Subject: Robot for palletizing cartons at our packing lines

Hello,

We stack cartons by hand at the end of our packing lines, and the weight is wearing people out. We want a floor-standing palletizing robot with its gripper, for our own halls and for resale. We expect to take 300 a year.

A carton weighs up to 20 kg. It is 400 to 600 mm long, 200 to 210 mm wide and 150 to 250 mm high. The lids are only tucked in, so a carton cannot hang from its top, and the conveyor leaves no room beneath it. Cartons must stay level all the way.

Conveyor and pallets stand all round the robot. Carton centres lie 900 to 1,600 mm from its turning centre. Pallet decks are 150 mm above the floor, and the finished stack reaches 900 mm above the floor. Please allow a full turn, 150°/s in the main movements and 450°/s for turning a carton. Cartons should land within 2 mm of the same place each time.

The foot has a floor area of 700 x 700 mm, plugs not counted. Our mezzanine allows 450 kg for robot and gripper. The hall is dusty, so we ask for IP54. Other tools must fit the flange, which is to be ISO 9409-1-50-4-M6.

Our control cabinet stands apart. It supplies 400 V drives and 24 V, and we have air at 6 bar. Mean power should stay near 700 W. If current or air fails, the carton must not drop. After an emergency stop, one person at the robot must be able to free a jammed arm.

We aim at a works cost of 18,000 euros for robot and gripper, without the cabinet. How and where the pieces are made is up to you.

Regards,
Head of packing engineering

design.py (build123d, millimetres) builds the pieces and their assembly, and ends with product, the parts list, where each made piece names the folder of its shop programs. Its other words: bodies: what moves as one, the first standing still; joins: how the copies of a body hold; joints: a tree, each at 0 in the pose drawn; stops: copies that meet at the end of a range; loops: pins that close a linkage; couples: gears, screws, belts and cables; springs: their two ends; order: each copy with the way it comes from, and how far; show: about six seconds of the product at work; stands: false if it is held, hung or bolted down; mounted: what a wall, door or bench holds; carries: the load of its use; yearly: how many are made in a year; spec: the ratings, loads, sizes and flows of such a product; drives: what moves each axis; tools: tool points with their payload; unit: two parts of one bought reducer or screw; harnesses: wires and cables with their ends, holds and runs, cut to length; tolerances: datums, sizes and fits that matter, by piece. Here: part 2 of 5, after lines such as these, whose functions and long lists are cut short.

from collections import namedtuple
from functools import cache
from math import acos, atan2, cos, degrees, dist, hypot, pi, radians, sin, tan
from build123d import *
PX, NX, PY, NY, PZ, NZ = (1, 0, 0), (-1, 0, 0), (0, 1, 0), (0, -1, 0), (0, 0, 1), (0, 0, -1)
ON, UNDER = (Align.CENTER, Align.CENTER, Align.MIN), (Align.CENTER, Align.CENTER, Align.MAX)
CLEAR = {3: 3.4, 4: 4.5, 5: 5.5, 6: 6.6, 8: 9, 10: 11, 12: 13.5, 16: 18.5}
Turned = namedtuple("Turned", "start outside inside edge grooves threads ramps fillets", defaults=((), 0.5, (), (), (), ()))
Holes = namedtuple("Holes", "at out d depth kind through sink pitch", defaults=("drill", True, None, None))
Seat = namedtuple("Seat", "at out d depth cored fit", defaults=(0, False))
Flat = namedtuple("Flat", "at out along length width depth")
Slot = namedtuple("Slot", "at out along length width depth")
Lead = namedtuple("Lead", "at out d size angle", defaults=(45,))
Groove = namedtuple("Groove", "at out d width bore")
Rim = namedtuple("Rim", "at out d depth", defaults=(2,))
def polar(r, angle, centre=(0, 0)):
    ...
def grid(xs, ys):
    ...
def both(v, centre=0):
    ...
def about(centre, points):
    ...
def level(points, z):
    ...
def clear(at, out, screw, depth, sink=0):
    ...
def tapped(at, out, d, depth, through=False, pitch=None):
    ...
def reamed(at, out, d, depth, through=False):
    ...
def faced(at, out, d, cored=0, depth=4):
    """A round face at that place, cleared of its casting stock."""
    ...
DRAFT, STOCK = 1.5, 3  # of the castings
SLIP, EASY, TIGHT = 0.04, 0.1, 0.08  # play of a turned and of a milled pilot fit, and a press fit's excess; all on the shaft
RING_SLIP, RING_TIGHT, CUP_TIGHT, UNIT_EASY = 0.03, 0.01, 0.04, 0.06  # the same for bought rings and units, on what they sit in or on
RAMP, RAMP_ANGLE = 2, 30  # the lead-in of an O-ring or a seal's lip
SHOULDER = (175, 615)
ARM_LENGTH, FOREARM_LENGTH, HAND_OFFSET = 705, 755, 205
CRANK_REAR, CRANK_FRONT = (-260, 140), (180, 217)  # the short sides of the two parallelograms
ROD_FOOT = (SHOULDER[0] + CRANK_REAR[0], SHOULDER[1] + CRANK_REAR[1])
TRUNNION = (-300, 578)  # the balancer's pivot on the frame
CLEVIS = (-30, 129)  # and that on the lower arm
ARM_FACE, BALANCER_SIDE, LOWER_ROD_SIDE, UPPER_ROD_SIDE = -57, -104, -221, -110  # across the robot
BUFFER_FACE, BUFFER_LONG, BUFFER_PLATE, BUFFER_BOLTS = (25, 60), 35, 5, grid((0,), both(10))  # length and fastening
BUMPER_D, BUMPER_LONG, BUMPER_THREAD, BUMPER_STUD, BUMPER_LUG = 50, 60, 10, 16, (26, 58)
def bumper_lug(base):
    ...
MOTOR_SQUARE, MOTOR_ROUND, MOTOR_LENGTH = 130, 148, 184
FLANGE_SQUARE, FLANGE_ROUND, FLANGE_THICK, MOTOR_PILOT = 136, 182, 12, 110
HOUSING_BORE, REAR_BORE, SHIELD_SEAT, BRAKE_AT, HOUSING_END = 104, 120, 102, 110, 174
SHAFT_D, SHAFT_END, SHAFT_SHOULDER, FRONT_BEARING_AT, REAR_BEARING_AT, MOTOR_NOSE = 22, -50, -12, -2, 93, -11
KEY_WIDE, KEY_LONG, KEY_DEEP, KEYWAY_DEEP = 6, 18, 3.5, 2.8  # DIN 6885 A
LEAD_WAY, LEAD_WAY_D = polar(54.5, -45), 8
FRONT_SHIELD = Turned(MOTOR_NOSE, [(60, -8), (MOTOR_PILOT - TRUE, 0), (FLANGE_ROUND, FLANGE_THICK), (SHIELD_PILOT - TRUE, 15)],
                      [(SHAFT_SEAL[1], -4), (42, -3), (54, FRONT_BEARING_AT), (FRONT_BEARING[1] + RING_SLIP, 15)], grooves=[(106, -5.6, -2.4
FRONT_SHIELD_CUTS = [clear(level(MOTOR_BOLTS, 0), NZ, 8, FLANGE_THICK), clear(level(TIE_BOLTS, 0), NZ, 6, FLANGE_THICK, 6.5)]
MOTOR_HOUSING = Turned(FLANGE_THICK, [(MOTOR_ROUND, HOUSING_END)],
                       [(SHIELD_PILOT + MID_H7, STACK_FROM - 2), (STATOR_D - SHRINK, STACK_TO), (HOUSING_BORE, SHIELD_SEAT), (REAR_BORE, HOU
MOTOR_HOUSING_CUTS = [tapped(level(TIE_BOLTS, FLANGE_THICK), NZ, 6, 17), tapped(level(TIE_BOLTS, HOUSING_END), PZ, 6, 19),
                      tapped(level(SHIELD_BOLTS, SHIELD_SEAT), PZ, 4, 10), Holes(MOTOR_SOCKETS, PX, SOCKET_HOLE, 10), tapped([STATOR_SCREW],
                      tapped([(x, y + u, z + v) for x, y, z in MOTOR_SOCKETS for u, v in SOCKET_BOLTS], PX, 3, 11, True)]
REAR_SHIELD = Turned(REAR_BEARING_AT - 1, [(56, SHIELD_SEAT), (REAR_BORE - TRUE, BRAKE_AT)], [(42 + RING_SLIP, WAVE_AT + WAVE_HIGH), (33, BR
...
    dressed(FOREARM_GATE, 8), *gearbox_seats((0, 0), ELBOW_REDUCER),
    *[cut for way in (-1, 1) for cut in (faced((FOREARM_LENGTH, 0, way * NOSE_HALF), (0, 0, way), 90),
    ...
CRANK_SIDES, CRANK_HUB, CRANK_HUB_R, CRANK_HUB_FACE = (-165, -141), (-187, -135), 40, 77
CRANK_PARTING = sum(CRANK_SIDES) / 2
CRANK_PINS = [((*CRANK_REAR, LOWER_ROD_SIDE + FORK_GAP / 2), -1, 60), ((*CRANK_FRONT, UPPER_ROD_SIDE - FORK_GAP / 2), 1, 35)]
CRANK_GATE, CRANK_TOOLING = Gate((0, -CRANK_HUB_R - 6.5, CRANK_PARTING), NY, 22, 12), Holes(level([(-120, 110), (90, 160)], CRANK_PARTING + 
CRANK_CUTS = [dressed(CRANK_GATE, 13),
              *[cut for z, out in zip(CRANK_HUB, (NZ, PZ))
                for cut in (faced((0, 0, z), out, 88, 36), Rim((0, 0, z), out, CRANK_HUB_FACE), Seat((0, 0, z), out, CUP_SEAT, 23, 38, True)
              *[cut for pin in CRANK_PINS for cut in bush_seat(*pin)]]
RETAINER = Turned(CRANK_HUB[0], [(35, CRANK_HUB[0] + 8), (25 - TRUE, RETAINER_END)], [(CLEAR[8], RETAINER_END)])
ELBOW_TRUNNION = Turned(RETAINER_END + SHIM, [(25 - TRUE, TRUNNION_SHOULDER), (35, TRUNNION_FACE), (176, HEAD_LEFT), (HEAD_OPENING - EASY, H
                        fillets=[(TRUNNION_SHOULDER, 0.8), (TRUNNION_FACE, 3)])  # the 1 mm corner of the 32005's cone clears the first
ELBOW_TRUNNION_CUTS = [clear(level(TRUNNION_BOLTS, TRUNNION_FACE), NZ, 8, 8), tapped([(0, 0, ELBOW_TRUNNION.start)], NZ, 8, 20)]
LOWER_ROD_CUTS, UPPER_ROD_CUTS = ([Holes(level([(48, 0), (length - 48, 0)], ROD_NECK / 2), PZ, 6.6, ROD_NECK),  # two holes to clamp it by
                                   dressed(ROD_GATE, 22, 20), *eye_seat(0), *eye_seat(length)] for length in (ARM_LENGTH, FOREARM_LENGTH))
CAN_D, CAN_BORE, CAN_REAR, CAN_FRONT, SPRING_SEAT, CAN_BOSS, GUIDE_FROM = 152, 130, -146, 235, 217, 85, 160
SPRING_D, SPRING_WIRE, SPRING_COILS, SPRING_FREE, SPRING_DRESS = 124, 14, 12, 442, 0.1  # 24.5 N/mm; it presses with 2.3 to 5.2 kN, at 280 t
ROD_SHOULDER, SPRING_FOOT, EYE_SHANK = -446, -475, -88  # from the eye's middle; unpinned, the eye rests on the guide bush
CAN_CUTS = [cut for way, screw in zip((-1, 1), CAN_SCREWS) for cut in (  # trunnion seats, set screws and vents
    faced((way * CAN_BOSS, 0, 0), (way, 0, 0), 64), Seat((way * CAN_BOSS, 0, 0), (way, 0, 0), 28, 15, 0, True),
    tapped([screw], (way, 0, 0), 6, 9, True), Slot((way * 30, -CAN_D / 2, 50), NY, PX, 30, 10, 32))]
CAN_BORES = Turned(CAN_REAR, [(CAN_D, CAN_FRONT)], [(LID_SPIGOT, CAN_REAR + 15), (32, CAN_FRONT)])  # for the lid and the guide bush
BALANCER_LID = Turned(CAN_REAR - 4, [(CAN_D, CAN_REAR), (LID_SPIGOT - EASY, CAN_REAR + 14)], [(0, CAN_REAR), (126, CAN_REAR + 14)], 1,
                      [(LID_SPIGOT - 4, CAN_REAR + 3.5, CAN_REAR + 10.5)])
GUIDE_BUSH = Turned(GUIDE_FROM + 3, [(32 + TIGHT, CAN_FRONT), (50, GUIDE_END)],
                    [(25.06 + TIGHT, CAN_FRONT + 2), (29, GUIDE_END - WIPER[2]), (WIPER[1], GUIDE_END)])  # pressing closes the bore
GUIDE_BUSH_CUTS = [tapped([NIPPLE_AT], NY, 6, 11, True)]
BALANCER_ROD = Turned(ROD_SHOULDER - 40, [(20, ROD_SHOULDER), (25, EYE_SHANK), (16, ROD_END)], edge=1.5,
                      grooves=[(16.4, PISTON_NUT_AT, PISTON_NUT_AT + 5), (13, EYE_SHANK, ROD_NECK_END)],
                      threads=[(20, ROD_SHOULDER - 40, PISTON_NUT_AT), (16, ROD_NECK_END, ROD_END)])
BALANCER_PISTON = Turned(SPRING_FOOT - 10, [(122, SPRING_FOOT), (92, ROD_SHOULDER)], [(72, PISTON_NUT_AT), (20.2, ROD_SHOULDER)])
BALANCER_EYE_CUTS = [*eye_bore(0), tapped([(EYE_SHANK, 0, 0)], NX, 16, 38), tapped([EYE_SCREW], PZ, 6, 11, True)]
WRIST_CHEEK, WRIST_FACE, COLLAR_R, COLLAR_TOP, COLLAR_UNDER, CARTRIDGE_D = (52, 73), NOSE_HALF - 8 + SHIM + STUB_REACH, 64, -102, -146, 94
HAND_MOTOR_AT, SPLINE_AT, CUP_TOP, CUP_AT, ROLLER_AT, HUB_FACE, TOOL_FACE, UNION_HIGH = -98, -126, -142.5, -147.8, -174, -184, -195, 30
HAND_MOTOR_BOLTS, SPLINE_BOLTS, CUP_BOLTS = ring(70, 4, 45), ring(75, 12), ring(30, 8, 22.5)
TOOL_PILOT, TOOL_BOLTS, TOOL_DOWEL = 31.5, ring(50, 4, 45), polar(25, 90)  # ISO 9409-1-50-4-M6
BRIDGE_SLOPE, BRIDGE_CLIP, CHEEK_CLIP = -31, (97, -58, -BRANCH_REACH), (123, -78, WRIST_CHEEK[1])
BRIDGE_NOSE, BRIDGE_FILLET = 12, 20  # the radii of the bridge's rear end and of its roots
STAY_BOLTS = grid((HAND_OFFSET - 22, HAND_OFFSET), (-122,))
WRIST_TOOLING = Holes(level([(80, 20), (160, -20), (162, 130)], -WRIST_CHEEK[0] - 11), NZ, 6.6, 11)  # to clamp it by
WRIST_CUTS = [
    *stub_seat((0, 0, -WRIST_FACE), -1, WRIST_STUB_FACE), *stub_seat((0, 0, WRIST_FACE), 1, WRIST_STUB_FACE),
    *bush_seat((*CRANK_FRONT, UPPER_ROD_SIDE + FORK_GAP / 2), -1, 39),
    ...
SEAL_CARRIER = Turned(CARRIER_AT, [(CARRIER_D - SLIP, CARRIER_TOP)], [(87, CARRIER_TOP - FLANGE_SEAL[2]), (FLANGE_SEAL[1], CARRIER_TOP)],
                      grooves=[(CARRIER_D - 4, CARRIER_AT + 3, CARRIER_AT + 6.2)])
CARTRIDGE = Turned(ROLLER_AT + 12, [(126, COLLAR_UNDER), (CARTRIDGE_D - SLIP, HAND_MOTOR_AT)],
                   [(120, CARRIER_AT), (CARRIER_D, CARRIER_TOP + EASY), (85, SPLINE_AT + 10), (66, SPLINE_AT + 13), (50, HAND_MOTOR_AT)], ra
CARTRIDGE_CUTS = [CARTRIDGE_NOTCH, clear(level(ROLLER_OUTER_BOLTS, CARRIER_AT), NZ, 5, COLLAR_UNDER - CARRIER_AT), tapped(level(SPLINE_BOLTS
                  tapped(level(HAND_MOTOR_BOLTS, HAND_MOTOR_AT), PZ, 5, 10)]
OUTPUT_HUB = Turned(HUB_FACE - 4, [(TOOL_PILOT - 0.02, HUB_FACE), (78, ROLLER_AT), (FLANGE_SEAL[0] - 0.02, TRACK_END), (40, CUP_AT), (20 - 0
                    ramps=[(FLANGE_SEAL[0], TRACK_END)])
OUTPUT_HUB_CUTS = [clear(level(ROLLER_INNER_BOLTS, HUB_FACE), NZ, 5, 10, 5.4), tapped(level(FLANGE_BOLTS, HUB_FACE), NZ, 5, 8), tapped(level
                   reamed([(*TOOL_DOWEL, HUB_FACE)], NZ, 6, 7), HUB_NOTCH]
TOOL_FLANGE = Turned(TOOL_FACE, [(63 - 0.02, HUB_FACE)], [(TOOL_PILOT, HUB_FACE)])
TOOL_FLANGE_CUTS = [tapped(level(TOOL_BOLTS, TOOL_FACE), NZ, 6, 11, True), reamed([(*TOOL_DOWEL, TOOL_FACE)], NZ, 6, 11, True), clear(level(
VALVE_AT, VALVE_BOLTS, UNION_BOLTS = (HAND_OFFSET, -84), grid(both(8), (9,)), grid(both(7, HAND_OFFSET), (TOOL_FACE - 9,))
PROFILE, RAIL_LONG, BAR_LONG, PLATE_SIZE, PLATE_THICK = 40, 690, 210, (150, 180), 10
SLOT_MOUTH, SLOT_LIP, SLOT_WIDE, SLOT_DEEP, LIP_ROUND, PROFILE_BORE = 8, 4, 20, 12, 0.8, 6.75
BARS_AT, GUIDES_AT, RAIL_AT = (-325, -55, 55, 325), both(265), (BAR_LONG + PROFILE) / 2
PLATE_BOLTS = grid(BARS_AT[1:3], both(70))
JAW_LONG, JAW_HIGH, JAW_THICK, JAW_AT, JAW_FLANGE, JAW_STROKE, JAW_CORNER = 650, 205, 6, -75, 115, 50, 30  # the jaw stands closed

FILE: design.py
JAW_NOTCH, JAW_PAD, PAD_THICK, PAD_CORNER, PAD_AT = (440, 70), (120, 590), 3, 4, -186
# The grip tilts the jaw with 63 N m. Each carriage has two ball bushes 100 apart, which take that as 316 N each
LINEAR_BUSH, CARRIAGE_SECTION, CARRIAGE_ENDS, BUSH_HIGH, CARRIAGE_BOLTS = (20, 32, 42), (50, 40), (-53, 89), 21, grid(both(19), (-40, 30))
CARRIAGE_CUTS = [Seat((0, CARRIAGE_ENDS[1], BUSH_HIGH), PY, LINEAR_BUSH[1] + RING_SLIP, CARRIAGE_ENDS[1] - CARRIAGE_ENDS[0] + 1, 0, True),
                 Lead((0, CARRIAGE_ENDS[0], BUSH_HIGH), NY, LINEAR_BUSH[1] + RING_SLIP, 0.5), tapped(level(CARRIAGE_BOLTS, 0), NZ, 6, 12)]
FINGER_AT, FINGER_WIDE, FINGER_HIGH, FINGER_FLANGE, FINGER_THICK, FINGER_BOLTS = 132, 50, 205, 76, 8, (44, 66)
# A padded plate across all four fingers faces the jaw's pad, so that a carton of any length is backed at its corners
BACK_SIZE, BACK_THICK, BACK_EDGE, BACK_AT, BACK_STUDS, STUD_LONG = (2 * BARS_AT[-1] + FINGER_WIDE, 128), 6, 0.5, FINGER_AT - FINGER_THICK, both(40), 25
CYLINDER_AT, CYLINDER_BORE, CYLINDER_SQUARE, CYLINDER_LONG, CYLINDER_BOLTS = -94, 40, 54.5, 95, grid(both(19), both(19))  # ISO 21287
ROD_STANDS, FLOAT_D, FLOAT_LONG, FLOAT_STUD = 7, 31, 40, 10  # a floating joint between rod and jaw keeps side load off the rod's seal
CYLINDER_FRONT, BRACKET_WIDE, BRACKET_FLANGE, BRACKET_THICK = JAW_AT + JAW_THICK + FLOAT_LONG + ROD_STANDS, 140, 62, 6  # the bracket hangs under the two inner bars
CYLINDER_REAR, BRACKET_AT, BRACKET_BOLTS = CYLINDER_FRONT + CYLINDER_LONG, CYLINDER_FRONT - BRACKET_THICK, (32, 52)
CLAMP_FORCE = round(0.6 * pi / 4 * (CYLINDER_BORE ** 2 - 12 ** 2))  # at 6 bar on the rod's side
GUIDE_SHAFT = Turned(-BAR_LONG / 2, [(20, BAR_LONG / 2)])
RAIL_CUTS = [Holes([(x, PROFILE / 2, 0) for x in (*BARS_AT, *GUIDES_AT)], PY, CLEAR[8], PROFILE, sink=(14, SLOT_DEEP))]
BAR_CUTS = [tapped([(way * BAR_LONG / 2, 0, 0)], (way, 0, 0), 8, 22) for way in (-1, 1)]
GRIPPER_PLATE_CUTS = [clear(level(TOOL_BOLTS + PLATE_BOLTS, 0), PZ, 6, PLATE_THICK), reamed([(*TOOL_DOWEL, 0)], PZ, 6, PLATE_THICK, True), reamed([(0, 0, 0)], PZ, 20, PLATE_THICK, True)]

# ---------------------------------------------------------------- boards and sockets
BOARD_THICK, BOARD_CORNER, STANDOFF = 1.6, 2, 10
MEASURE_BOARD, MEASURE_BOLTS, MEASURE_AT = (82, 92), grid(both(36), both(41)), (-51, 0)
BRAKE_BOARD, BRAKE_BOARD_BOLTS, BRAKE_BUTTONS = (116, 48), grid((-53, 0, 53), both(19)), [(x, 8) for x in (-39, -13, 13, 39)]
MEMBRANE_HOLES = [(CLEAR[5], LID_BOLTS), (8, BRAKE_BOARD_BOLTS)]
POWER_SOCKET, POWER_CUTOUT, POWER_BOLTS, SIGNAL_SOCKET, AIR_INLET = (38, 14), (82, 35), grid(both(51.5), both(16)), (32, -28), (70, -28)  # size 16 B housing
POWER_PINS = [*grid(range(-28, 29, 8), range(-9, 10, 6)), (-35, 0)]  # the last is the earth contact, which is bonded to the housing


# ================================================================ sketches and features
def belt(*wheels):
    """The outline of a belt laid anticlockwise round circles (x, y, radius)."""
    normals = [degrees(atan2(b[1] - a[1], b[0] - a[0]) - acos((a[2] - b[2]) / hypot(b[0] - a[0], b[1] - a[1]))) for a, b in zip(wheels, wheels[1:] + wheels[:1])]
    with BuildSketch() as outline:
        with BuildLine():
            for k, (a, b) in enumerate(zip(wheels, wheels[1:] + wheels[:1])):
                come, go = normals[k - 1], normals[k]
                ThreePointArc(polar(a[2], come, a), polar(a[2], come + (go - come) % 360 / 2, a), polar(a[2], go, a))
                Line(polar(a[2], go, a), polar(b[2], go, b))
        make_face()
    return outline.sketch


def corners(*points):
    """A polygon, anticlockwise, with corners (x, y) or (x, y, radius)."""
    with BuildSketch() as outline:
        Polygon(*[p[:2] for p in points], align=None)
        for p in points:
            if len(p) == 3:
                fillet(outline.vertices().sort_by_distance((*p[:2], 0))[0], p[2])
    return outline.sketch


def disc(r, at=(0, 0)):
    with BuildSketch() as outline:
        with Locations(tuple(at[:2])):
            Circle(r)
    return outline.sketch


def panel(size, radius, at=(0, 0)):
    with BuildSketch() as outline:
        with Locations(at):
            RectangleRounded(*size, radius)
    return outline.sketch


def pierced(outline, *patterns):
    """The outline less round holes, given as (diameter, places)."""
    with BuildSketch() as blank:
        add(outline)
        for d, places in patterns:
            with Locations(*places):
                Circle(d / 2, mode=Mode.SUBTRACT)
    return blank.sketch


def prism(outline, z0, z1, edge=0):
    with BuildPart() as body:
        extrude(Plane.XY.offset(z0) * outline, z1 - z0, dir=PZ)
        if edge:
            fillet(body.edges().group_by(Axis.Z)[0] + body.edges().group_by(Axis.Z)[-1], edge)
    return body.part


def boss(outline, root, tip, edge=0):
    """An outline drawn from root to tip with casting draft, its far edge rounded."""
    with BuildPart() as body:
        extrude(outline, abs(tip - root), dir=PZ, taper=DRAFT)
        if edge:
            fillet(body.edges().group_by(Axis.Z)[-1], edge)
    return Pos(0, 0, root) * (body.part if tip > root else body.part.mirror(Plane.XY))


def slab(outline, z0, z1, parting, edge=0):
    """A cast body with draft to both sides of its parting."""
    return boss(outline, parting, z0, edge) + boss(outline, parting, z1, edge)


def limb(rows, parting, corner, wall=0, bevel=False):
    """A box section lofted along x, with draft from its parting and round or bevelled corners; with a wall, the room inside it."""
    sections, lean = [], tan(radians(DRAFT + 0.5))
    for x, *sides in rows:
        y0, y1, z0, z1 = (v + wall * way for v, way in zip(sides, (1, -1, 1, -1)))
        low, high = (parting - z0) * lean, (z1 - parting) * lean
        if wall:
            points = [(y0, z0, corner), (y1, z0, corner), (y1, z1, corner), (y0, z1, corner)]
        elif bevel:
            right = [(y1 - low - corner, z0), (y1 - low, z0 + corner), (y1, parting), (y1 - high, z1 - corner), (y1 - high - corner, z1)]
            points = right + [(y0 + y1 - y, z) for y, z in reversed(right)]
        else:
            points = [(y0 + low, z0, corner), (y1 - low, z0, corner), (y1, parting), (y1 - high, z1, corner), (y0 + high, z1, corner), (y0, parting)]
        sections.append((Plane.YZ.offset(x) * corners(*points)).face().outer_wire())
    return Solid.make_loft(sections, ruled=True)


def seam(rows, x, parting, corner, bevel=False):
    """The low bead that runs round a limb where two blocks of its pattern meet."""
    def row(at, proud):
        a, b = next(pair for pair in zip(rows, rows[1:]) if pair[1][0] >= at)
        return at, *[p + (q - p) * (at - a[0]) / (b[0] - a[0]) + proud * way for p, q, way in zip(a[1:], b[1:], (-1, 1, -1, 1))]
    return limb([row(x - 2.5, -0.8), row(x, 1.2), row(x + 2.5, -0.8)], parting, corner, bevel=bevel)


def rim_seam(r, angle, centre, sides, parting):
    """The same bead across the rim of a drum."""
    return slab(disc(4, polar(r - 2.8, angle, centre)), sides[0] + 8, sides[1] - 8, parting)


def half_section(piece):
    """The (radius, z) outline of a turned piece, with a lead-in chamfer on every outside corner."""
    def steps(rows):
        starts = [piece.start, *(z for _, z in rows)]
        return [(d / 2, z) for (d, end), start in zip(rows, starts) for z in (start, end)]
    sharp = [Vector(p) for p in steps(piece.outside) + steps(piece.inside or [(0, piece.outside[-1][1])])[::-1]]
    points = []
    for before, p, after in zip(sharp[-1:] + sharp, sharp, sharp[1:] + sharp[:1]):
        come, go = p - before, after - p
        back = on = round(min(piece.edge, 0.4 * come.length, 0.4 * go.length), 1)
        if (round(2 * p.X), p.Y) in piece.ramps:
            back, on = (RAMP * tan(radians(RAMP_ANGLE)) if side.X else RAMP for side in (come, go))
        points += [p - come.normalized() * back, p + go.normalized() * on] if p.X and on and come.cross(go).Z > 0 else [p]
    return [(round(p.X, 4), round(p.Y, 4)) for p in points]


def turned(piece):
    with BuildPart() as body:
        with BuildSketch(Plane.XZ) as outline:
            Polygon(*half_section(piece), align=None)
            for z, radius in piece.fillets:
                fillet(outline.vertices().filter_by_position(Axis.Y, *both(0.01, z)).sort_by(Axis.X)[0], radius)
            for d, z0, z1 in piece.grooves:
                over = next(size for size, end in piece.outside if end >= z1)
                with Locations((d / 2, z0)):
                    Rectangle((over - d) / 2, z1 - z0, align=Align.MIN, mode=Mode.SUBTRACT)
        revolve(axis=Axis.Z)
    return body.part


def sleeve(bore, outside, z0, z1, edge=0.3):
    return turned(Turned(z0, [(outside, z1)], [(bore, z1)], edge))


def toward(at, out):
    return Plane(origin=at, z_dir=out).location


def machine(*cuts):
    """Cuts faces, seats and holes into the part that is being built."""
    for cut in cuts:
        if isinstance(cut, Flat):
            with Locations(Plane(origin=cut.at, x_dir=cut.along, z_dir=cut.out).location):
                Box(cut.length, cut.width, cut.depth, align=UNDER, mode=Mode.SUBTRACT)
            continue
        if isinstance(cut, Slot):
            extrude(Plane(origin=cut.at, x_dir=cut.along, z_dir=cut.out) * belt(*[(x, 0, cut.width / 2) for x in both((cut.length - cut.width) / 2)]), -cut.depth, dir=cut.out, mode=Mode.SUBTRACT)
            continue
        if isinstance(cut, Rim):
            section = corners((cut.d / 2 - cut.depth, cut.depth), (cut.d / 2 + cut.depth, -cut.depth), (cut.d / 2 + cut.depth, cut.depth))
            add(toward(cut.at, cut.out) * Solid.revolve((Plane.XZ * section).face(), 360, Axis.Z), mode=Mode.SUBTRACT)
            continue
        if isinstance(cut, (Lead, Groove)):
            with Locations(toward(cut.at, cut.out)):
                if isinstance(cut, Lead):
                    Cone(*both(cut.size * tan(radians(cut.angle)), cut.d / 2), 2 * cut.size, align=UNDER, mode=Mode.SUBTRACT)
                else:
                    Cylinder(cut.d / 2, cut.width, align=UNDER, mode=Mode.SUBTRACT)
            continue
        r, places = cut.d / 2, [cut.at] if isinstance(cut, Seat) else cut.at
        if isinstance(cut, Seat):
            mouth = [(r, -0.5), (r + 0.5, 0)] if cut.fit else [(r, 0)]
        else:
            mouth = [(r, -cut.sink[1]), (cut.sink[0] / 2, -cut.sink[1]), (cut.sink[0] / 2, 0)] if cut.sink else [(r, 0)]
        hole = Solid.revolve((Plane.XZ * corners((0, -cut.depth), (r, -cut.depth), *mouth, (0, 0))).face(), 360, Axis.Z)
        with Locations(*[toward(p, cut.out) for p in places]):
            add(hole, mode=Mode.SUBTRACT)


def finished(blank, cuts=(), square=0):
    """A blank with its machined features, and four flats if it is square."""
    with BuildPart() as piece:
        add(turned(blank) if isinstance(blank, Turned) else blank)
        if square:
            Box(square, square, 1000, mode=Mode.INTERSECT)
        machine(*cuts)
    return piece.part


def tooth_gaps(teeth):
    """The gaps of a 20 degree involute spur gear with a tooth on +x."""
    pitch = MODULE * teeth / 2
    base, root, tip = pitch * cos(radians(20)), pitch - 1.25 * MODULE, pitch + 1.1 * MODULE
    involute = lambda r: tan(acos(base / r)) - acos(base / r)
    half = lambda r: degrees((pi * MODULE / 2 + BACKLASH) / 2 / pitch - involute(pitch) + involute(max(r, base)))
    radii = [max(base, root) + (tip - max(base, root)) * k / 2 for k in range(3)]
    with BuildSketch() as gap:
        with BuildLine():
            for way in (-1, 1):
                ThreePointArc(*[polar(r, way * half(r)) for r in radii])
                if root < base:
                    Line(polar(root, way * half(root)), polar(base, way * half(base)))
            for r in (root, tip):
                Line(polar(r, -half(r)), polar(r, half(r)))
        make_face()
    with BuildSketch() as gaps:
        with PolarLocations(0, teeth, 180 / teeth):
            add(gap.sketch)
    return gaps.sketch


# ================================================================ foot
def foot_box(inset, radius):
    x, y, bulge = BOX_HALF - inset, BOX_SIDE - inset / 2, BOX_BULGE - inset
    with BuildSketch() as outline:
        with BuildLine():
            Line((x, -y), (x, y))
            ThreePointArc((x, y), (0, bulge), (-x, y))
            Line((-x, y), (-x, -y))
            ThreePointArc((-x, -y), (0, -bulge), (x, -y))
        make_face()
        fillet(outline.vertices(), radius)
    return outline.sketch


def foot_notch(grow):
    return Plane.XZ * prism(panel((2 * (NOTCH_HALF + grow), 200), 16 + grow, (0, NOTCH_FLOOR + 100 - grow)), -PLINTH_REAR - 6 - grow, 300)


def stop_lug_back(grow):
    """The bevelled back of a lug of the waist stop, from the middle of the rod."""
    u, v, bevel = STOP_LUG[0] / 2 + grow, STOP_ROD_END + grow, (12, 18)
    return [(u, v - bevel[1], 8), (u - bevel[0], v, 8), (bevel[0] - u, v, 8), (-u, v - bevel[1], 8)]


@cache
def foot_skin():
    x, y = FOOT_HALF
    lug = [(x, y - 18, 6), (x - 18, y, 6), (150, y, 14), (140, y - 24, 8)]
    half = lug + [(-u, v, r) for u, v, r in reversed(lug)]
    with BuildPart() as skin:
        add(boss(corners(*half, *[(-u, -v, r) for u, v, r in half]), FOOT_UNDER, FOOT_PLATE, 3))
        pad = boss(corners((x - 1, 150, 6), (x - 1, y - 19, 6), (x - 19, y - 1, 6), (156, y - 1, 6), (156, 222, 6), (246, 158, 20)), FOOT_UNDER, -STOCK)
        add([pad, pad.mirror(Plane.YZ), pad.mirror(Plane.XZ), pad.rotate(Axis.Z, 180)])
        add(boss(foot_box(0, 18), FOOT_UNDER, BOX_TOP, 10))
        with BuildSketch(mode=Mode.PRIVATE) as plinth:
            Circle(PLINTH_R)
            with Locations((0, PLINTH_REAR)):
                Rectangle(2 * PLINTH_HALF, PANEL_AT + 6 - PLINTH_REAR, align=(Align.CENTER, Align.MIN))
            fillet(plinth.vertices().filter_by(lambda v: abs(v.Y) > 1), 14)
        add(boss(plinth.sketch, FOOT_UNDER, PLINTH_TOP, 7))
        add(boss(panel(LID_SIZE, COVER_CORNER, LID_MID), PLINTH_TOP - 1, LID_AT + STOCK))
        add(boss(disc(NECK_R), BOX_TOP, NECK_TOP, 2))
        add(boss(panel(NECK_PAD, 5, (NECK_R, 0)), BOX_TOP, NECK_PAD_TOP, 2))
        notch = corners((-NOTCH_HALF + 3, NOTCH_FLOOR, 16), (NOTCH_HALF - 3, NOTCH_FLOOR, 16), (NOTCH_HALF + 3, 200), (-NOTCH_HALF - 3, 200))
        add(Pos(0, PLINTH_REAR + 4, NOTCH_FLOOR) * Rot(-3, 0, 0) * Pos(0, 0, -NOTCH_FLOOR) * (Plane.XZ * prism(notch, 0, 80)), mode=Mode.SUBTRACT)
        fillet(skin.edges().sort_by_distance((0, -BOX_BULGE, NOTCH_FLOOR))[0], NOTCH_EDGE)
        add(boss(disc(NECK_R - 19), NECK_TOP, WAIST_SEAT - 2, 6), mode=Mode.SUBTRACT)  # well of the reducer
        add(boss(disc(WAIST_HUB / 2 + 3), WAIST_SEAT - 3, WAIST_SEAT + STOCK))
        stop = Rot(0, 0, SLIDER_ANGLE) * Pos(STOP_ROD_R, 0)  # the waist stop's lugs, and the bed that bears them and keeps the slider upright
        add(stop * boss(corners(*stop_lug_back(6), *[(-u, -v, r) for u, v, r in stop_lug_back(6)]), FOOT_UNDER, STOP_BED))
        lug = corners(*[(u, STOP_ROD_END - STOP_LUG[1], 5) for u in both(STOP_LUG[0] / 2)], *stop_lug_back(0))
        for turn in (0, 180):
            add(stop * Rot(0, 0, turn) * boss(lug, STOP_BED, STOP_LUG_TOP, 2))
    return skin.part


@cache
def foot_core():
    with BuildPart() as core:
        add(boss(foot_box(FOOT_WALL, 16), FOOT_UNDER, BOX_TOP - FOOT_WALL, 6))
        add(boss(panel((2 * (PLINTH_HALF - FOOT_WALL), 220), 14, (0, PANEL_AT - 124)), FOOT_UNDER, PLINTH_TOP - FOOT_WALL, 6))
        add(boss(disc(NECK_R - 17), 100, DECK_UNDER + 2, 8))
        add(prism(disc(WAIST_HUB / 2), DECK_UNDER - STOCK, NECK_TOP), mode=Mode.SUBTRACT)
        add(foot_notch(FOOT_WALL), mode=Mode.SUBTRACT)
        with Locations(*[Rot(0, 0, a) * Pos(225, 0, 135) for a in (0, 35, 145, 180, 215, 325)]):  # ribs from the neck to the walls
            Box(150, 12, 70, mode=Mode.SUBTRACT)
        for at in (FOOT_CLIP, EARTH_POST):
            add(prism(disc(11, at), FOOT_CLIP_AT, PLINTH_TOP), mode=Mode.SUBTRACT)
        add(boss(disc(29), DECK_UNDER - 10, NECK_TOP))
        add(boss(panel(LID_WINDOW, 6, LID_MID), PLINTH_TOP - 30, PLINTH_TOP + 25))
        add(Plane.XZ * prism(panel(PANEL_WINDOW, WINDOW_CORNER, (0, PANEL_MID)), -PANEL_AT - 20, -PANEL_AT + 30))
    return core.part


def make_foot():
    with BuildPart() as foot:
        add(foot_skin())
        add(foot_core(), mode=Mode.SUBTRACT)
        machine(FOOT_TOOLING, *FOOT_CUTS, *FOOT_CROSS_HOLES)
    return foot.part


def bottom_cover_blank():
    right = [(110, -230, 20), (232, -158, 20), (262, -130, 20), (262, 130, 20), (232, 158, 20), (124, 222, 10), (124, 292, 10)]
    return pierced(corners(*right, *[(-x, y, r) for x, y, r in reversed(right)]), (CLEAR[5], BOTTOM_BOLTS), (3, DRAINS))


def connector_plate_blank():
    return pierced(panel(PANEL_SIZE, COVER_CORNER) - panel(POWER_CUTOUT, 2, POWER_SOCKET), (CLEAR[5], PANEL_BOLTS), (CLEAR[4], about(POWER_SOCKET, POWER_BOLTS)),
                   (16.2, [SIGNAL_SOCKET]), (14.2, [AIR_INLET]), (CLEAR[3], about(MEASURE_AT, MEASURE_BOLTS)))


def connector_gasket_blank():
    return pierced(panel(PANEL_SIZE, COVER_CORNER) - panel(PANEL_WINDOW, WINDOW_CORNER), (CLEAR[5], PANEL_BOLTS))


def button_membrane_blank():
    return pierced(panel(LID_SIZE, COVER_CORNER), *MEMBRANE_HOLES)


def button_lid_blank():
    return pierced(panel(LID_SIZE, COVER_CORNER), (CLEAR[5], LID_BOLTS), (CLEAR[3], BRAKE_BOARD_BOLTS), (14, BRAKE_BUTTONS))


def make_bottom_cover():
    return prism(bottom_cover_blank(), 0, COVER_THICK)


def make_connector_plate():
    return prism(connector_plate_blank(), 0, PANEL_THICK)


def make_connector_gasket():
    return prism(connector_gasket_blank(), 0, GASKET)


def make_button_lid():
    return prism(button_lid_blank(), 0, COVER_THICK)


def make_button_membrane():  # seals the lid, and covers the brake release buttons
    return prism(button_membrane_blank(), 0, GASKET)


def make_measurement_board():
    return prism(pierced(panel(MEASURE_BOARD, BOARD_CORNER), (3.2, MEASURE_BOLTS)), 0, BOARD_THICK)


def make_brake_release_board():
    return prism(pierced(panel(BRAKE_BOARD, BOARD_CORNER), (3.2, BRAKE_BOARD_BOLTS)), 0, BOARD_THICK)


# ================================================================ waist
def make_cable_tube():
    return finished(CABLE_TUBE)


def make_tube_liner():
    return finished(TUBE_LINER)


def waist_dog_outline():
    return panel((WAIST_DOG[0], WAIST_DOG[1] - EASY), 2)


def make_waist_dog():
    return finished(prism(waist_dog_outline(), -DOG_SLOT_DEEP, WAIST_DOG_HIGH), WAIST_DOG_CUTS)


def slider_outline():
    """From the stop rod, with x outward and y up: a flat sole, and a horn in the dog's way."""
    sole, top, half = STOP_BED + 2 - STOP_ROD_AT, RING_AT - 3 - STOP_ROD_AT, WAIST_BUFFER[1] / 2
    return corners((-half - 3, sole, 3), (half, sole, 3), (half, 22, 20), (-8, top, 4), (-half - 3, top, 4))


def make_stop_slider():
    with BuildPart() as slider:
        extrude(slider_outline(), SLIDER_THICK / 2, both=True)
        Cylinder((WAIST_BUFFER[0] - EASY) / 2, SLIDER_LONG)
        machine(*SLIDER_CUTS)
    return slider.part


def make_stop_rod():
    return finished(STOP_ROD)


def make_waist_ring():
    return finished(WAIST_RING, WAIST_RING_CUTS)


def make_turntable():
    return finished(TURNTABLE, TURNTABLE_CUTS)

def make_motor_stool():
    return finished(MOTOR_STOOL, MOTOR_STOOL_CUTS, FLANGE_SQUARE)


def make_centre_gear():
    with BuildPart() as gear:
        add(turned(CENTRE_GEAR))
        extrude(Plane.XY.offset(GEAR_FROM) * tooth_gaps(GEAR_TEETH), GEAR_TO - GEAR_FROM, dir=PZ, mode=Mode.SUBTRACT)
        machine(*CENTRE_GEAR_CUTS)
    return gear.part


def keyway(bore, z0, z1, wide=KEY_WIDE, deep=KEYWAY_DEEP):
    """A DIN 6885 keyway toward +x in the hub that is being built."""
    with Locations((0, 0, z0)):
        Box(bore / 2 + deep, wide, z1 - z0, align=(Align.MIN, Align.CENTER, Align.MIN), mode=Mode.SUBTRACT)


def make_waist_pinion():
    with BuildPart() as pinion:
        add(turned(WAIST_PINION))
        extrude(Plane.XY.offset(PINION_TIP) * tooth_gaps(PINION_TEETH), PINION_FACE, dir=PZ, mode=Mode.SUBTRACT)
        keyway(SHAFT_D, PINION_TIP, SHAFT_SHOULDER)
    return pinion.part


def make_pinion_cap():
    return finished(PINION_CAP)


# ================================================================ turning frame
def fork_pad(at, middle):
    return prism(disc(17, at), middle + FORK_GAP / 2 - STOCK, middle + FORK_CAST / 2 + 1)


def frame_cheek(sole):
    return belt((*TRUNNION, CHEEK_R), (CRADLE_REAR + 8, sole + 6, 6), (CRADLE_FRONT - 8, sole + 6, 6), (-150, 560, 20))


@cache
def frame_column():
    """The right half: shoulder drum on its column, and the web that arches over the harness to the right cheek."""
    sole, top = TABLE_TOP - 4, TRUNNION[1] + CHEEK_R
    with BuildPart() as column:
        add(slab(belt((COLUMN_REAR + 9, sole + 9, 9), (COLUMN_FRONT - 9, sole + 9, 9), (*SHOULDER, DRUM_R)), *DRUM_SIDES, FRAME_PARTING, 5))
        add(slab(panel((100, 90), 12, (SHOULDER[0] + 55, SHOULDER[1] + 60)), WEB_SIDES[0], DRUM_SIDES[1] - 2, FRAME_PARTING, 4))
        add(rim_seam(DRUM_R, DRUM_SEAM, SHOULDER, DRUM_SIDES, FRAME_PARTING))
        add(slab(frame_cheek(sole), *WEB_SIDES, FRAME_PARTING, 3))
        add(slab(corners((TRUNNION[0], top - 2), (TRUNNION[0], 540), (-125, 470), (-85, 548, 40), (COLUMN_REAR + 30, 560), (SHOULDER[0] - 15, 729), (-120, top - 2, 60)),
                 WEB_SIDES[0] + 1, WEB_SIDES[1] - 1, FRAME_PARTING))
        add(slab(belt((180, 715, 12), (245, 705, 12), (*LIFTING_EYE, 24), (*FRAME_GAUGE, 11)), *both(8, FRAME_PARTING), FRAME_PARTING, 2))
        ear = bumper_lug(SHOULDER_STOPS[1]).center()
        add(slab(belt((ear.X, ear.Y, 36), (*SHOULDER, 80)), BUMPER_BED, WEB_SIDES[1] + 8, FRAME_PARTING, 3))
        for base in SHOULDER_STOPS:
            add(boss(base * panel((2 * BUMPER_LONG, BUMPER_D + 6), 3, (BUMPER_LONG - 6, 0)), WEB_SIDES[0] - 1, BUMPER_BED), mode=Mode.SUBTRACT)
            add(boss(bumper_lug(base), BUMPER_BED, BUMPER_AT - BUMPER_D / 2, 2))
        add(boss(disc(SHOULDER_REDUCER.flange / 2, SHOULDER), FRAME_PARTING, SHOULDER_REDUCER.seat - STOCK))
        add(boss(disc(39, TRUNNION), FRAME_PARTING, CHEEK_FACES[1] + STOCK))
    return column.part


@cache
def frame_cradle():
    """The left half: the floor under the balancer, the left cheek, and the strut with the level rod's fork."""
    sole, throat = TABLE_TOP - STOCK, (ROD_FOOT[0] - 20, ROD_FOOT[1] - 22)
    with BuildPart() as cradle:
        for under, left, extent in ((sole, SOLE_LEFT, TURNTABLE.outside[1][0]), (CRADLE_UNDER, CHEEK_SIDES[0] + 4, 1000)):
            floor = corners((CRADLE_REAR, under), (CRADLE_FRONT, under), (CRADLE_FRONT, CRADLE_TOP, 5), (CRADLE_REAR, CRADLE_TOP, 5))
            add(prism(floor, left, FRAME_PARTING) & (Plane.ZX * prism(disc(extent / 2), 0, 1000)))
        add(prism(frame_cheek(TABLE_TOP + 2), *CHEEK_SIDES, 3))
        add(prism(belt((*TRUNNION, 34), (*throat, 20)), CHEEK_SIDES[0] - 1, CHEEK_SIDES[1] - 2, 3))
        add(prism(belt((*ROD_FOOT, FORK_R), (*throat, 22)), *FORK_SIDES, 4))
        add(prism(disc(39, TRUNNION), CHEEK_FACES[0] - STOCK, CHEEK_SIDES[0] + 5))
        with Locations(Pos(*ROD_FOOT, LOWER_ROD_SIDE) * Rot(0, 0, -30) * Pos(0, -FORK_R - 1)):
            Box(200, 100, FORK_CAST, align=(Align.CENTER, Align.MIN, Align.CENTER), mode=Mode.SUBTRACT)
        add(fork_pad(ROD_FOOT, LOWER_ROD_SIDE))
        with Locations(Pos(CRADLE_FRONT, sole, CHEEK_SIDES[0]) * Rot(45, 0, 0)):
            Box(400, 34, 34, mode=Mode.SUBTRACT)
    return cradle.part


def gearbox_core(centre, reducer, right):
    """The room for a reducer and the well for its motor, with a print at each end."""
    floor = reducer.motor_at - reducer.wall
    with BuildPart() as core:
        with Locations(centre):
            add(turned(Turned(reducer.seat - STOCK, [(reducer.pilot - 2 * STOCK, floor), (MOTOR_PILOT - 2 * STOCK, reducer.motor_at + STOCK), (MOTOR_WELL, right)], edge=0)))
        with Locations(*level(about(centre, DRUM_PLUGS), floor)):
            Cylinder(8, 14, align=UNDER)
    return core.part


def column_pocket():
    return corners((COLUMN_REAR + 17, CRADLE_TOP, 10), (COLUMN_FRONT - 2, CRADLE_TOP, 10), (214, 486, 10), (130, 490, 60), (COLUMN_REAR + 17, 525, 8))


@cache
def column_core():
    with BuildPart() as core:
        add(boss(column_pocket(), DRUM_SIDES[0], DRUM_SIDES[1] - 16, 5))
        add(prism(disc(20, COLUMN_PORT), 0, DRUM_SIDES[1]))
    return core.part


def make_turning_frame():
    with BuildPart() as frame:
        add(frame_column())
        add(frame_cradle())
        add([gearbox_core(SHOULDER, SHOULDER_REDUCER, DRUM_SIDES[1]), column_core()], mode=Mode.SUBTRACT)
        machine(*FRAME_TOOLING, *FRAME_CUTS, *SOLE_HOLES, *BUMPER_HOLES)
    return frame.part


# ================================================================ lower arm
def clevis_lug():
    return belt((*CLEVIS, FORK_R), (-72, 40, 10), (50, 76, 10))


def shoulder_dog():
    """One bar across the arm, whose radial ends meet the two bumpers."""
    inner, outer = both(BUMPER_D / 2 + 1, DOG_R)
    return corners((*polar(inner, -DOG_HALF), 4), (*polar(outer, -DOG_HALF), 4), (SHOULDER_GAUGE_R + 14, 0, 40),
                   (*polar(outer, DOG_HALF), 4), (*polar(inner, DOG_HALF), 4), (SHOULDER_GAUGE_R - 14, 0, 40))


def buffer_lug():
    """The wedge that the elbow's two buffers stand on, back to back."""
    return corners(*[(*tuple((base * Pos(0, y)).position)[:2], 3) for base in ELBOW_STOPS for y in both(BUFFER_FACE[1] / 2 + 3)])


@cache
def lower_arm_skin():
    head = (ARM_LENGTH, 0)
    with BuildPart() as skin:
        add(limb(ARM_ROWS, BALANCER_SIDE, 10))
        add(slab(disc(HUB_R), HUB_LEFT + 1, ARM_FACE - 2, BALANCER_SIDE, 5))
        add(slab(disc(HEAD_R, head), HEAD_LEFT + 1, ARM_FACE - 2, BALANCER_SIDE, 4))
        for at, r, tip in (((0, 0), 91, HUB_LEFT - STOCK), (head, 89, HEAD_LEFT - STOCK),
                           ((0, 0), SHOULDER_REDUCER.hub / 2 + 9, ARM_FACE + 3 + STOCK), (head, ELBOW_REDUCER.hub / 2 + 9, ARM_FACE + 3 + STOCK)):
            add(boss(disc(r, at), BALANCER_SIDE, tip))
        for inner, outer in zip(both(FORK_CAST / 2, BALANCER_SIDE), CLEVIS_SIDES):
            add(boss(clevis_lug(), inner, outer, 3))
        add(fork_pad(CLEVIS, BALANCER_SIDE))
        add(boss(shoulder_dog(), ARM_FACE - 8, DOG_TIP, 2))
        add(boss(disc(STOP_BOSS, ELBOW_STOP), BALANCER_SIDE, ARM_FACE - 2))
        add(boss(disc(STOP_BOSS, ELBOW_STOP), BALANCER_SIDE, BALANCER_SIDE - 6, 4))
        add(boss(buffer_lug(), BALANCER_SIDE, BUFFER_LUG_TIP))
        add(boss(buffer_lug(), BALANCER_SIDE, BALANCER_SIDE - 6, 2))
        add(boss(belt((520, 58, 9), (590, 50, 9)), -118, -135, 3))  # ribbed pad for a user's cable bracket
        for k in range(4):
            add(boss(panel((8, 14), 3, (524 + 21 * k, 57.5 - 2.4 * k)), -132, -138, 1))
        for x in (ARM_ROWS[1][0], ARM_ROWS[2][0]):
            add(seam(ARM_ROWS, x, BALANCER_SIDE, 10))
        add(rim_seam(HUB_R, HUB_SEAM, (0, 0), (HUB_LEFT, ARM_FACE), BALANCER_SIDE))
        add(rim_seam(HEAD_R, HEAD_SEAM, head, (HEAD_LEFT, ARM_FACE), BALANCER_SIDE))
    return skin.part


@cache
def lower_arm_core():
    head = (ARM_LENGTH, 0)
    with BuildPart() as core:
        add(limb([(55, *ARM_ROWS[0][1:4], -70), *ARM_ROWS[1:3], (625, -55, 68, -118, -69)], BALANCER_SIDE, 6, ARM_WALL))
        add(prism(disc(HUB_R - 12), HUB_LEFT + 15, HUB_FLOOR - 2, 4))
        add(prism(disc(HEAD_R - 12, head), HEAD_LEFT + 14, HUB_FLOOR - 2, 4))
        add(prism(disc(HUB_OPENING / 2), HUB_LEFT - STOCK, BALANCER_SIDE))
        add(prism(disc(HEAD_OPENING / 2 - STOCK, head), HEAD_LEFT - STOCK, BALANCER_SIDE))
        add(slab(belt((*polar(80, 200), 16), (*polar(125, 195), 20), (*polar(135, 235), 20), (*polar(125, 272), 20), (*polar(80, 268), 16)), -126, -82, BALANCER_SIDE, 6))  # harness slots
        add(slab(belt((*polar(100, -122, head), 12), (*polar(145, -128, head), 14), (*polar(155, -88, head), 14), (*polar(145, -36, head), 14), (*polar(100, -40, head), 12)),
                 -109, -70, BALANCER_SIDE, 3))
        for at, centre in zip((*ARM_CLIPS, ARM_EARTH_POST), ((0, 0), head, (0, 0))):
            add(prism(belt((*at, 12), (*centre, 12)), ARM_CLIP_AT, ARM_FACE), mode=Mode.SUBTRACT)
        add(prism(disc(STOP_BOSS - 1, ELBOW_STOP), HEAD_LEFT, ARM_FACE), mode=Mode.SUBTRACT)
    return core.part


def make_lower_arm():
    with BuildPart() as arm:
        add(lower_arm_skin())
        add(lower_arm_core(), mode=Mode.SUBTRACT)
        machine(*ARM_TOOLING, *ARM_CUTS, *BUFFER_HOLES)
    return arm.part


def hub_cover_blank():
    return pierced(disc(90), (CLEAR[5], HUB_COVER_BOLTS))


def make_hub_cover():
    return prism(hub_cover_blank(), 0, COVER_THICK)


# ================================================================ forearm
def elbow_dogs():
    return [Rot(0, 0, face) * panel((ELBOW_DOG_LONG, ELBOW_DOG_WIDE), 5, (ELBOW_STOP_R + 2, way * ELBOW_DOG_WIDE / 2)) for way, face in ELBOW_DOGS]


def forearm_shelf():
    """The bumper's lug, on a rib that slopes down to the forearm's floor."""
    under = SHELF_TOP - BUMPER_LUG[0]
    with BuildPart() as shelf:
        add(boss(panel((SHELF_RIB, under + 10 - SHELF_HEEL), 5, (SHELF_AT, (under + 10 + SHELF_HEEL) / 2)), SHELF_ROOT, SHELF_TIP + 3))
        slope = corners((under - 2, SHELF_TIP), SHELF_KNEE, (SHELF_HEEL, FOREARM_PAD - 3), (SHELF_HEEL, SHELF_TIP))
        add(Plane.YZ * prism(slope, *both(SHELF_RIB, SHELF_AT)), mode=Mode.SUBTRACT)
        add(boss(bumper_lug(LEVEL_STOP), SHELF_ROOT, SHELF_TIP))
    return shelf.part


@cache
def forearm_skin():
    nose = (FOREARM_LENGTH, 0)
    with BuildPart() as skin:
        add(limb(FOREARM_ROWS, FOREARM_PARTING, 10, bevel=True))
        add(slab(disc(ELBOW_R), *ELBOW_SIDES, FOREARM_PARTING, 5))
        add(slab(disc(ELBOW_R + 4), *both(6, FOREARM_PARTING), FOREARM_PARTING, 2))
        add(slab(belt((*FOREARM_EYE, 11), (FOREARM_EYE[0], ELBOW_R - 12, 18)), *both(7, FOREARM_PARTING), FOREARM_PARTING, 2))
        add(boss(disc(ELBOW_REDUCER.flange / 2 + 3), 0, ELBOW_REDUCER.seat - STOCK))
        add(slab(disc(NOSE_R, nose), *both(NOSE_HALF - 1), FOREARM_PARTING, 8))
        add(slab(disc(38, nose), *both(NOSE_HALF + STOCK), FOREARM_PARTING))
        for dog in elbow_dogs():
            add(boss(dog, 0, ARM_FACE + 1, 2))
        add(slab(belt((*FOREARM_GAUGE, 11), (0, 0, 50)), *GAUGE_EAR, FOREARM_PARTING, 2))
        for x in (FOREARM_ROWS[1][0], FOREARM_ROWS[2][0], FOREARM_LENGTH - NOSE_R - 8):
            add(seam(FOREARM_ROWS, x, FOREARM_PARTING, 10, bevel=True))
        add(boss(panel(HATCH_SIZE, 10, (HATCH_AT, 0)), -36, FOREARM_PAD))
        add(boss(belt((FOREARM_CLIPS[0][0], 0, 13), (*FOREARM_CLIPS[0][:2], 13)), -36, FOREARM_PAD))
        add(slab(belt((*LEAD_LUG[:2], 11), (LEAD_LUG[0], -64, 14)), LEAD_LUG_UNDER, LEAD_LUG[2], FOREARM_PARTING))
        add(forearm_shelf())
    return skin.part


@cache
def forearm_core():
    with BuildPart() as core:
        add(limb([(118, -92, 101, -30, 75), *FOREARM_ROWS[1:3], (FOREARM_LENGTH - 42, -49, 50, -43, 43)], FOREARM_PARTING, 10, FOREARM_WALL))
        add(prism(corners((690, -36), (FOREARM_LENGTH - 8, -36), (FOREARM_LENGTH + 14, -62), (FOREARM_LENGTH + 70, -62), (FOREARM_LENGTH + 70, 62),
                          (FOREARM_LENGTH + 14, 62), (FOREARM_LENGTH - 8, 36), (690, 36)), *both(NOSE_SLOT)))
        add(prism(disc(ELBOW_R - 22), -2, ELBOW_REDUCER.motor_at - ELBOW_REDUCER.wall, 8))  # grease room round the reducer
        add(boss(panel((120, 38), 18, (FOREARM_PORT, 0)), -25, -75))
        add(boss(panel(HATCH_WINDOW, 12, (HATCH_AT, 0)), -25, -75))
        add(prism(belt((HATCH_AT, -4, 12), (*FOREARM_CLIPS[1][:2], 12)), FOREARM_CLIPS[1][2], 60), mode=Mode.SUBTRACT)
        add(prism(belt((SHELF_AT, SHELF_TOP - BULKHEAD / 2, BULKHEAD / 2), (SHELF_AT, -80, BULKHEAD / 2)), -60, 60), mode=Mode.SUBTRACT)  # carries the shelf's rib across to the other wall
    return core.part


def make_forearm():
    with BuildPart() as forearm:
        add(forearm_skin())
        add([forearm_core(), gearbox_core((0, 0), ELBOW_REDUCER, ELBOW_SIDES[1])], mode=Mode.SUBTRACT)
        machine(*FOREARM_TOOLING, *FOREARM_CUTS, *FOREARM_HOLES)
    return forearm.part


def forearm_cover_blank():
    return pierced(panel(HATCH_SIZE, 10), (CLEAR[5], HATCH_BOLTS))


def make_forearm_cover():
    return prism(forearm_cover_blank(), 0, COVER_THICK)


# ================================================================ level links
@cache
def bell_crank_skin():
    with BuildPart() as skin:
        add(slab(belt((0, 0, CRANK_HUB_R + 8), (*CRANK_FRONT, EYE_R + 3), (*CRANK_REAR, EYE_R + 3)), *CRANK_SIDES, CRANK_PARTING, 2))
        recess = corners((-225, 128, 7), (-52, 28, 10), (0, 62, 40), (44, 36, 8), (165, 208, 10))
        for side, floor in zip(CRANK_SIDES, both(6, CRANK_PARTING)):
            add(boss(recess, side, floor, 3), mode=Mode.SUBTRACT)
        add(slab(disc(CRANK_HUB_R), CRANK_HUB[0] - STOCK, CRANK_HUB[1] + STOCK, CRANK_PARTING))
        for at, way, _ in CRANK_PINS:
            add(boss(disc(EYE_R, at), CRANK_PARTING, at[2] + way * STOCK))
    return skin.part


def bell_crank_core():
    return prism(disc(20.5), CRANK_HUB[0] - STOCK, CRANK_HUB[1] + STOCK)


def make_bell_crank():
    with BuildPart() as crank:
        add(bell_crank_skin())
        add(bell_crank_core(), mode=Mode.SUBTRACT)
        machine(CRANK_TOOLING, *CRANK_CUTS)
    return crank.part


@cache
def rod_skin(length):
    neck, shank = (*both(ROD_DEEP / 2), *both(ROD_NECK / 2)), (*both(ROD_DEEP / 2), *both(ROD_WIDE / 2))
    with BuildPart() as skin:
        add(limb([(10, *neck), (60, *neck), (130, *shank), (length - 130, *shank), (length - 60, *neck), (length - 10, *neck)], 0, 8, bevel=True))
        for x in (0, length):
            add(slab(disc(EYE_R, (x, 0)), *both(EYE_WIDE / 2 + STOCK), 0))
    return skin.part


def make_lower_rod():
    return finished(rod_skin(ARM_LENGTH), LOWER_ROD_CUTS)


def make_upper_rod():
    return finished(rod_skin(FOREARM_LENGTH), UPPER_ROD_CUTS)


def make_elbow_trunnion():
    return finished(ELBOW_TRUNNION, ELBOW_TRUNNION_CUTS)


def make_retainer():
    return finished(RETAINER)


def key_socket(z, way):
    """A hexagon socket in the end of the piece that is being built."""
    with BuildSketch(Plane.XY.offset(z), mode=Mode.PRIVATE) as hexagon:
        RegularPolygon(PIN_KEY / 2, 6, major_radius=False)
    extrude(hexagon.sketch, way * PIN_KEY_DEEP, mode=Mode.SUBTRACT)


@cache
def make_link_pin():
    with BuildPart() as pin:
        add(turned(LINK_PIN))
        key_socket(LINK_PIN.outside[-1][1], -1)
    return pin.part


@cache
def make_pin_collar():
    return finished(PIN_COLLAR)


@cache
def make_pin_bush():
    return finished(PIN_BUSH, PIN_BUSH_CUTS)


@cache
def make_eye_ring():
    return finished(EYE_RING)


@cache
def make_stub_pin():
    return finished(STUB_PIN, STUB_PIN_CUTS)


# ================================================================ balancer
@cache
def balancer_can_skin():
    with BuildPart() as skin:
        with BuildSketch(Plane.XZ):
            add(corners((0, CAN_REAR - STOCK - 2), (CAN_D / 2, CAN_REAR - STOCK + 1), (CAN_D / 2, CAN_FRONT - 6, 12), (30, CAN_FRONT - 3), (27, CAN_FRONT + 2), (0, CAN_FRONT + STOCK)))
        revolve(axis=Axis.Z)
        add(Plane.YZ * slab(disc(29), *both(CAN_BOSS + STOCK), 0))
        add(Plane.YZ * slab(panel((CAN_D + 2, CAN_FRONT - CAN_REAR - 26), 4, (0, (CAN_FRONT + CAN_REAR) / 2 - 9)), -1.5, 1.5, 0))  # parting seam
    return skin.part


@cache
def balancer_can_core():
    with BuildPart() as core:
        with BuildSketch(Plane.XZ):
            add(corners((0, CAN_REAR - 70), (CAN_BORE / 2, CAN_REAR - 66), (CAN_BORE / 2, SPRING_SEAT, 3), (28, SPRING_SEAT, 4), (26, GUIDE_FROM, 3), (13, GUIDE_FROM), (13, CAN_FRONT + 40), (0, CAN_FRONT + 41)))
        revolve(axis=Axis.Z)
    return core.part


def make_balancer_can():
    (lid, lid_end), (bush, _) = CAN_BORES.inside
    with BuildPart() as can:
        add(balancer_can_skin())
        add(balancer_can_core(), mode=Mode.SUBTRACT)
        machine(faced((0, 0, CAN_REAR), NZ, CAN_D + 4, depth=6), faced((0, 0, CAN_FRONT), PZ, CAN_D + 4),
                Seat((0, 0, CAN_REAR), NZ, lid, lid_end - CAN_REAR, fit=True), Seat((0, 0, CAN_FRONT), PZ, bush, CAN_FRONT - GUIDE_FROM, fit=True), *CAN_CUTS)
    return can.part


def make_balancer_lid():
    return finished(BALANCER_LID)


def make_guide_bush():
    return finished(GUIDE_BUSH, GUIDE_BUSH_CUTS)


def make_balancer_rod():
    with BuildPart() as rod:
        add(turned(BALANCER_ROD))
        key_socket(BALANCER_ROD.start, 1)  # holds it while nut and eye are tightened
    return rod.part


def make_balancer_piston():
    return finished(BALANCER_PISTON)


def balancer_eye_outline():
    return belt((0, 0, EYE_R), (EYE_SHANK + 3, 14, 3), (EYE_SHANK + 3, -14, 3))


def make_balancer_eye():
    return finished(prism(balancer_eye_outline(), *both(EYE_WIDE / 2)), BALANCER_EYE_CUTS)


def make_balancer_spring():
    return sleeve(SPRING_D - 2 * SPRING_WIRE, SPRING_D, SPRING_DRESS, SPRING_DRESS + SPRING_FITTED, 0)


# ================================================================ wrist
HAND_AXIS = Plane(origin=(HAND_OFFSET, 0, 0), x_dir=PZ, z_dir=PY)


def wrist_lever():
    return belt((0, 0, 46), (HAND_OFFSET, -122, 22), (*CRANK_FRONT, EYE_R + 3))


def wrist_cheek():
    return belt((0, 0, 44), (HAND_OFFSET, -122, 22))

def wrist_bridge():
    """The web that ties the cheeks against the thrust of the taper bearings. It runs into each with a fillet."""
    inner, outer = WRIST_CHEEK
    section = corners((*polar(-22, BRIDGE_SLOPE, BRIDGE_CLIP), BRIDGE_NOSE), (65, -72, BRIDGE_NOSE), (165, -122), (165, -106), (*polar(66, BRIDGE_SLOPE, BRIDGE_CLIP), 4))
    with BuildPart() as bridge:
        add(prism(disc(2 * HAND_OFFSET), inner, outer))
        add(prism(section, 0, inner))
        fillet(bridge.faces().filter_by(Plane.XY).sort_by(Axis.Z)[1].inner_wires()[0].edges(), BRIDGE_FILLET)
        add(prism(wrist_cheek(), 0, inner), mode=Mode.INTERSECT)
        mirror(about=Plane.XY)
    return bridge.part


@cache
def wrist_skin():
    inner, outer = WRIST_CHEEK
    with BuildPart() as skin:
        add(boss(wrist_lever(), -inner, -outer, 2))
        add(boss(corners((52, 12, 14), (180, -78, 10), (178, 190, 8)), -outer, -inner - 11, 3), mode=Mode.SUBTRACT)
        add(boss(wrist_cheek(), inner, outer, 3))
        add(boss(disc(EYE_R, CRANK_FRONT), -inner - 4, UPPER_ROD_SIDE + FORK_GAP / 2 - STOCK))
        for way in (-1, 1):
            add(boss(disc(38), way * (inner + 4), way * (WRIST_FACE + STOCK)))
        add(wrist_bridge())
        add(HAND_AXIS * prism(disc(COLLAR_R), COLLAR_UNDER - STOCK, COLLAR_TOP, 2))
        add(HAND_AXIS * prism(disc(CARTRIDGE_D / 2 - STOCK), COLLAR_UNDER - 10, 0), mode=Mode.SUBTRACT)
        add(HAND_AXIS * prism(disc(CARTRIDGE_D / 2 + 2), COLLAR_TOP - 6, 0), mode=Mode.SUBTRACT)
    return skin.part


def make_wrist():
    return finished(wrist_skin(), [WRIST_TOOLING, *WRIST_CUTS])


def make_wrist_cartridge():
    return finished(CARTRIDGE, CARTRIDGE_CUTS)


def make_output_hub():
    return finished(OUTPUT_HUB, OUTPUT_HUB_CUTS)


def make_seal_carrier():
    return finished(SEAL_CARRIER)


def cup_ring_blank():
    return pierced(disc(20), (20, [(0, 0)]), (CLEAR[6], CUP_BOLTS))


def make_cup_ring():  # spreads the screws' force over the flexspline's boss
    return prism(cup_ring_blank(), 0, COVER_THICK)


def make_tool_flange():
    return finished(TOOL_FLANGE, TOOL_FLANGE_CUTS)


def valve_plate_blank():
    x, y = VALVE_AT
    right = [(14, TOOL_FACE - 17, 3), (14, -150, 6), (34, -132, 6), (34, y + 18, 4)]
    return pierced(corners(*[(x + u, v, r) for u, v, r in right], *[(x - u, v, r) for u, v, r in reversed(right)]), (CLEAR[5], STAY_BOLTS + UNION_BOLTS))


VALVE_PLATE_CUTS = [tapped([(VALVE_AT[0] + x, VALVE_AT[1] + y, PANEL_THICK) for x, y in VALVE_BOLTS], PZ, 3, PANEL_THICK, True)]


def make_valve_plate():  # carries the valve, and keeps the rotary union's ring from turning
    return finished(prism(valve_plate_blank(), 0, PANEL_THICK), VALVE_PLATE_CUTS)


# ================================================================ main motor
@cache
def make_front_shield():
    return finished(FRONT_SHIELD, FRONT_SHIELD_CUTS, FLANGE_SQUARE)


def housing_section():
    with BuildSketch() as section:
        Circle(MOTOR_ROUND / 2)
        Rectangle(MOTOR_SQUARE, MOTOR_SQUARE, mode=Mode.INTERSECT)
    return pierced(section.sketch, (HOUSING_BORE - 2, [(0, 0)]), (LEAD_WAY_D, [LEAD_WAY]))


@cache
def make_motor_housing():
    with BuildPart() as housing:
        extrude(housing_section(), MOTOR_LENGTH, dir=PZ)
        add(turned(MOTOR_HOUSING), mode=Mode.INTERSECT)
        machine(*MOTOR_HOUSING_CUTS)
    return housing.part


@cache
def make_rear_shield():
    return finished(REAR_SHIELD, REAR_SHIELD_CUTS)


@cache
def make_motor_lid():
    return finished(MOTOR_LID, MOTOR_LID_CUTS, MOTOR_SQUARE)


@cache
def make_motor_shaft():
    return finished(MOTOR_SHAFT, MOTOR_SHAFT_CUTS)


# ================================================================ gripper
def slotted_profile():
    face, floor = PROFILE / 2, PROFILE / 2 - SLOT_DEEP
    half = [(face, SLOT_MOUTH / 2), (face - SLOT_LIP, SLOT_MOUTH / 2), (face - SLOT_LIP, SLOT_WIDE / 2), (floor + 5, SLOT_WIDE / 2), (floor, SLOT_WIDE / 2 - 5)]
    with BuildSketch() as section:
        RectangleRounded(PROFILE, PROFILE, 3)
        Circle(PROFILE_BORE / 2, mode=Mode.SUBTRACT)
        with PolarLocations(0, 4):
            Polygon(*half, *[(x, -y) for x, y in reversed(half)], align=None, mode=Mode.SUBTRACT)
        fillet(section.vertices().filter_by(lambda v: dist(sorted((abs(v.X), abs(v.Y))), (SLOT_MOUTH / 2, face)) < LIP_ROUND), LIP_ROUND)
        with GridLocations(30, 30, 2, 2):
            RectangleRounded(6, 6, 1, mode=Mode.SUBTRACT)
    return section.sketch


@cache
def make_gripper_rail():
    return finished(Plane.YZ * prism(slotted_profile(), *both(RAIL_LONG / 2)), RAIL_CUTS)


@cache
def make_cross_bar():
    return finished(Plane.YZ * prism(slotted_profile(), *both(BAR_LONG / 2)), BAR_CUTS)


@cache
def make_guide_shaft():
    return finished(Plane.YZ * turned(GUIDE_SHAFT), BAR_CUTS)


def make_gripper_plate():
    return finished(prism(panel(PLATE_SIZE, 6), -PLATE_THICK, 0), GRIPPER_PLATE_CUTS)


# A bent angle: its outer corner lies on the x axis, the flange runs toward +y and the leg hangs down. Holes are (diameter, places), and the leg has a list of them.
Angle = namedtuple("Angle", "wide flange leg thick radius corner flange_holes leg_holes notch", defaults=(None,))
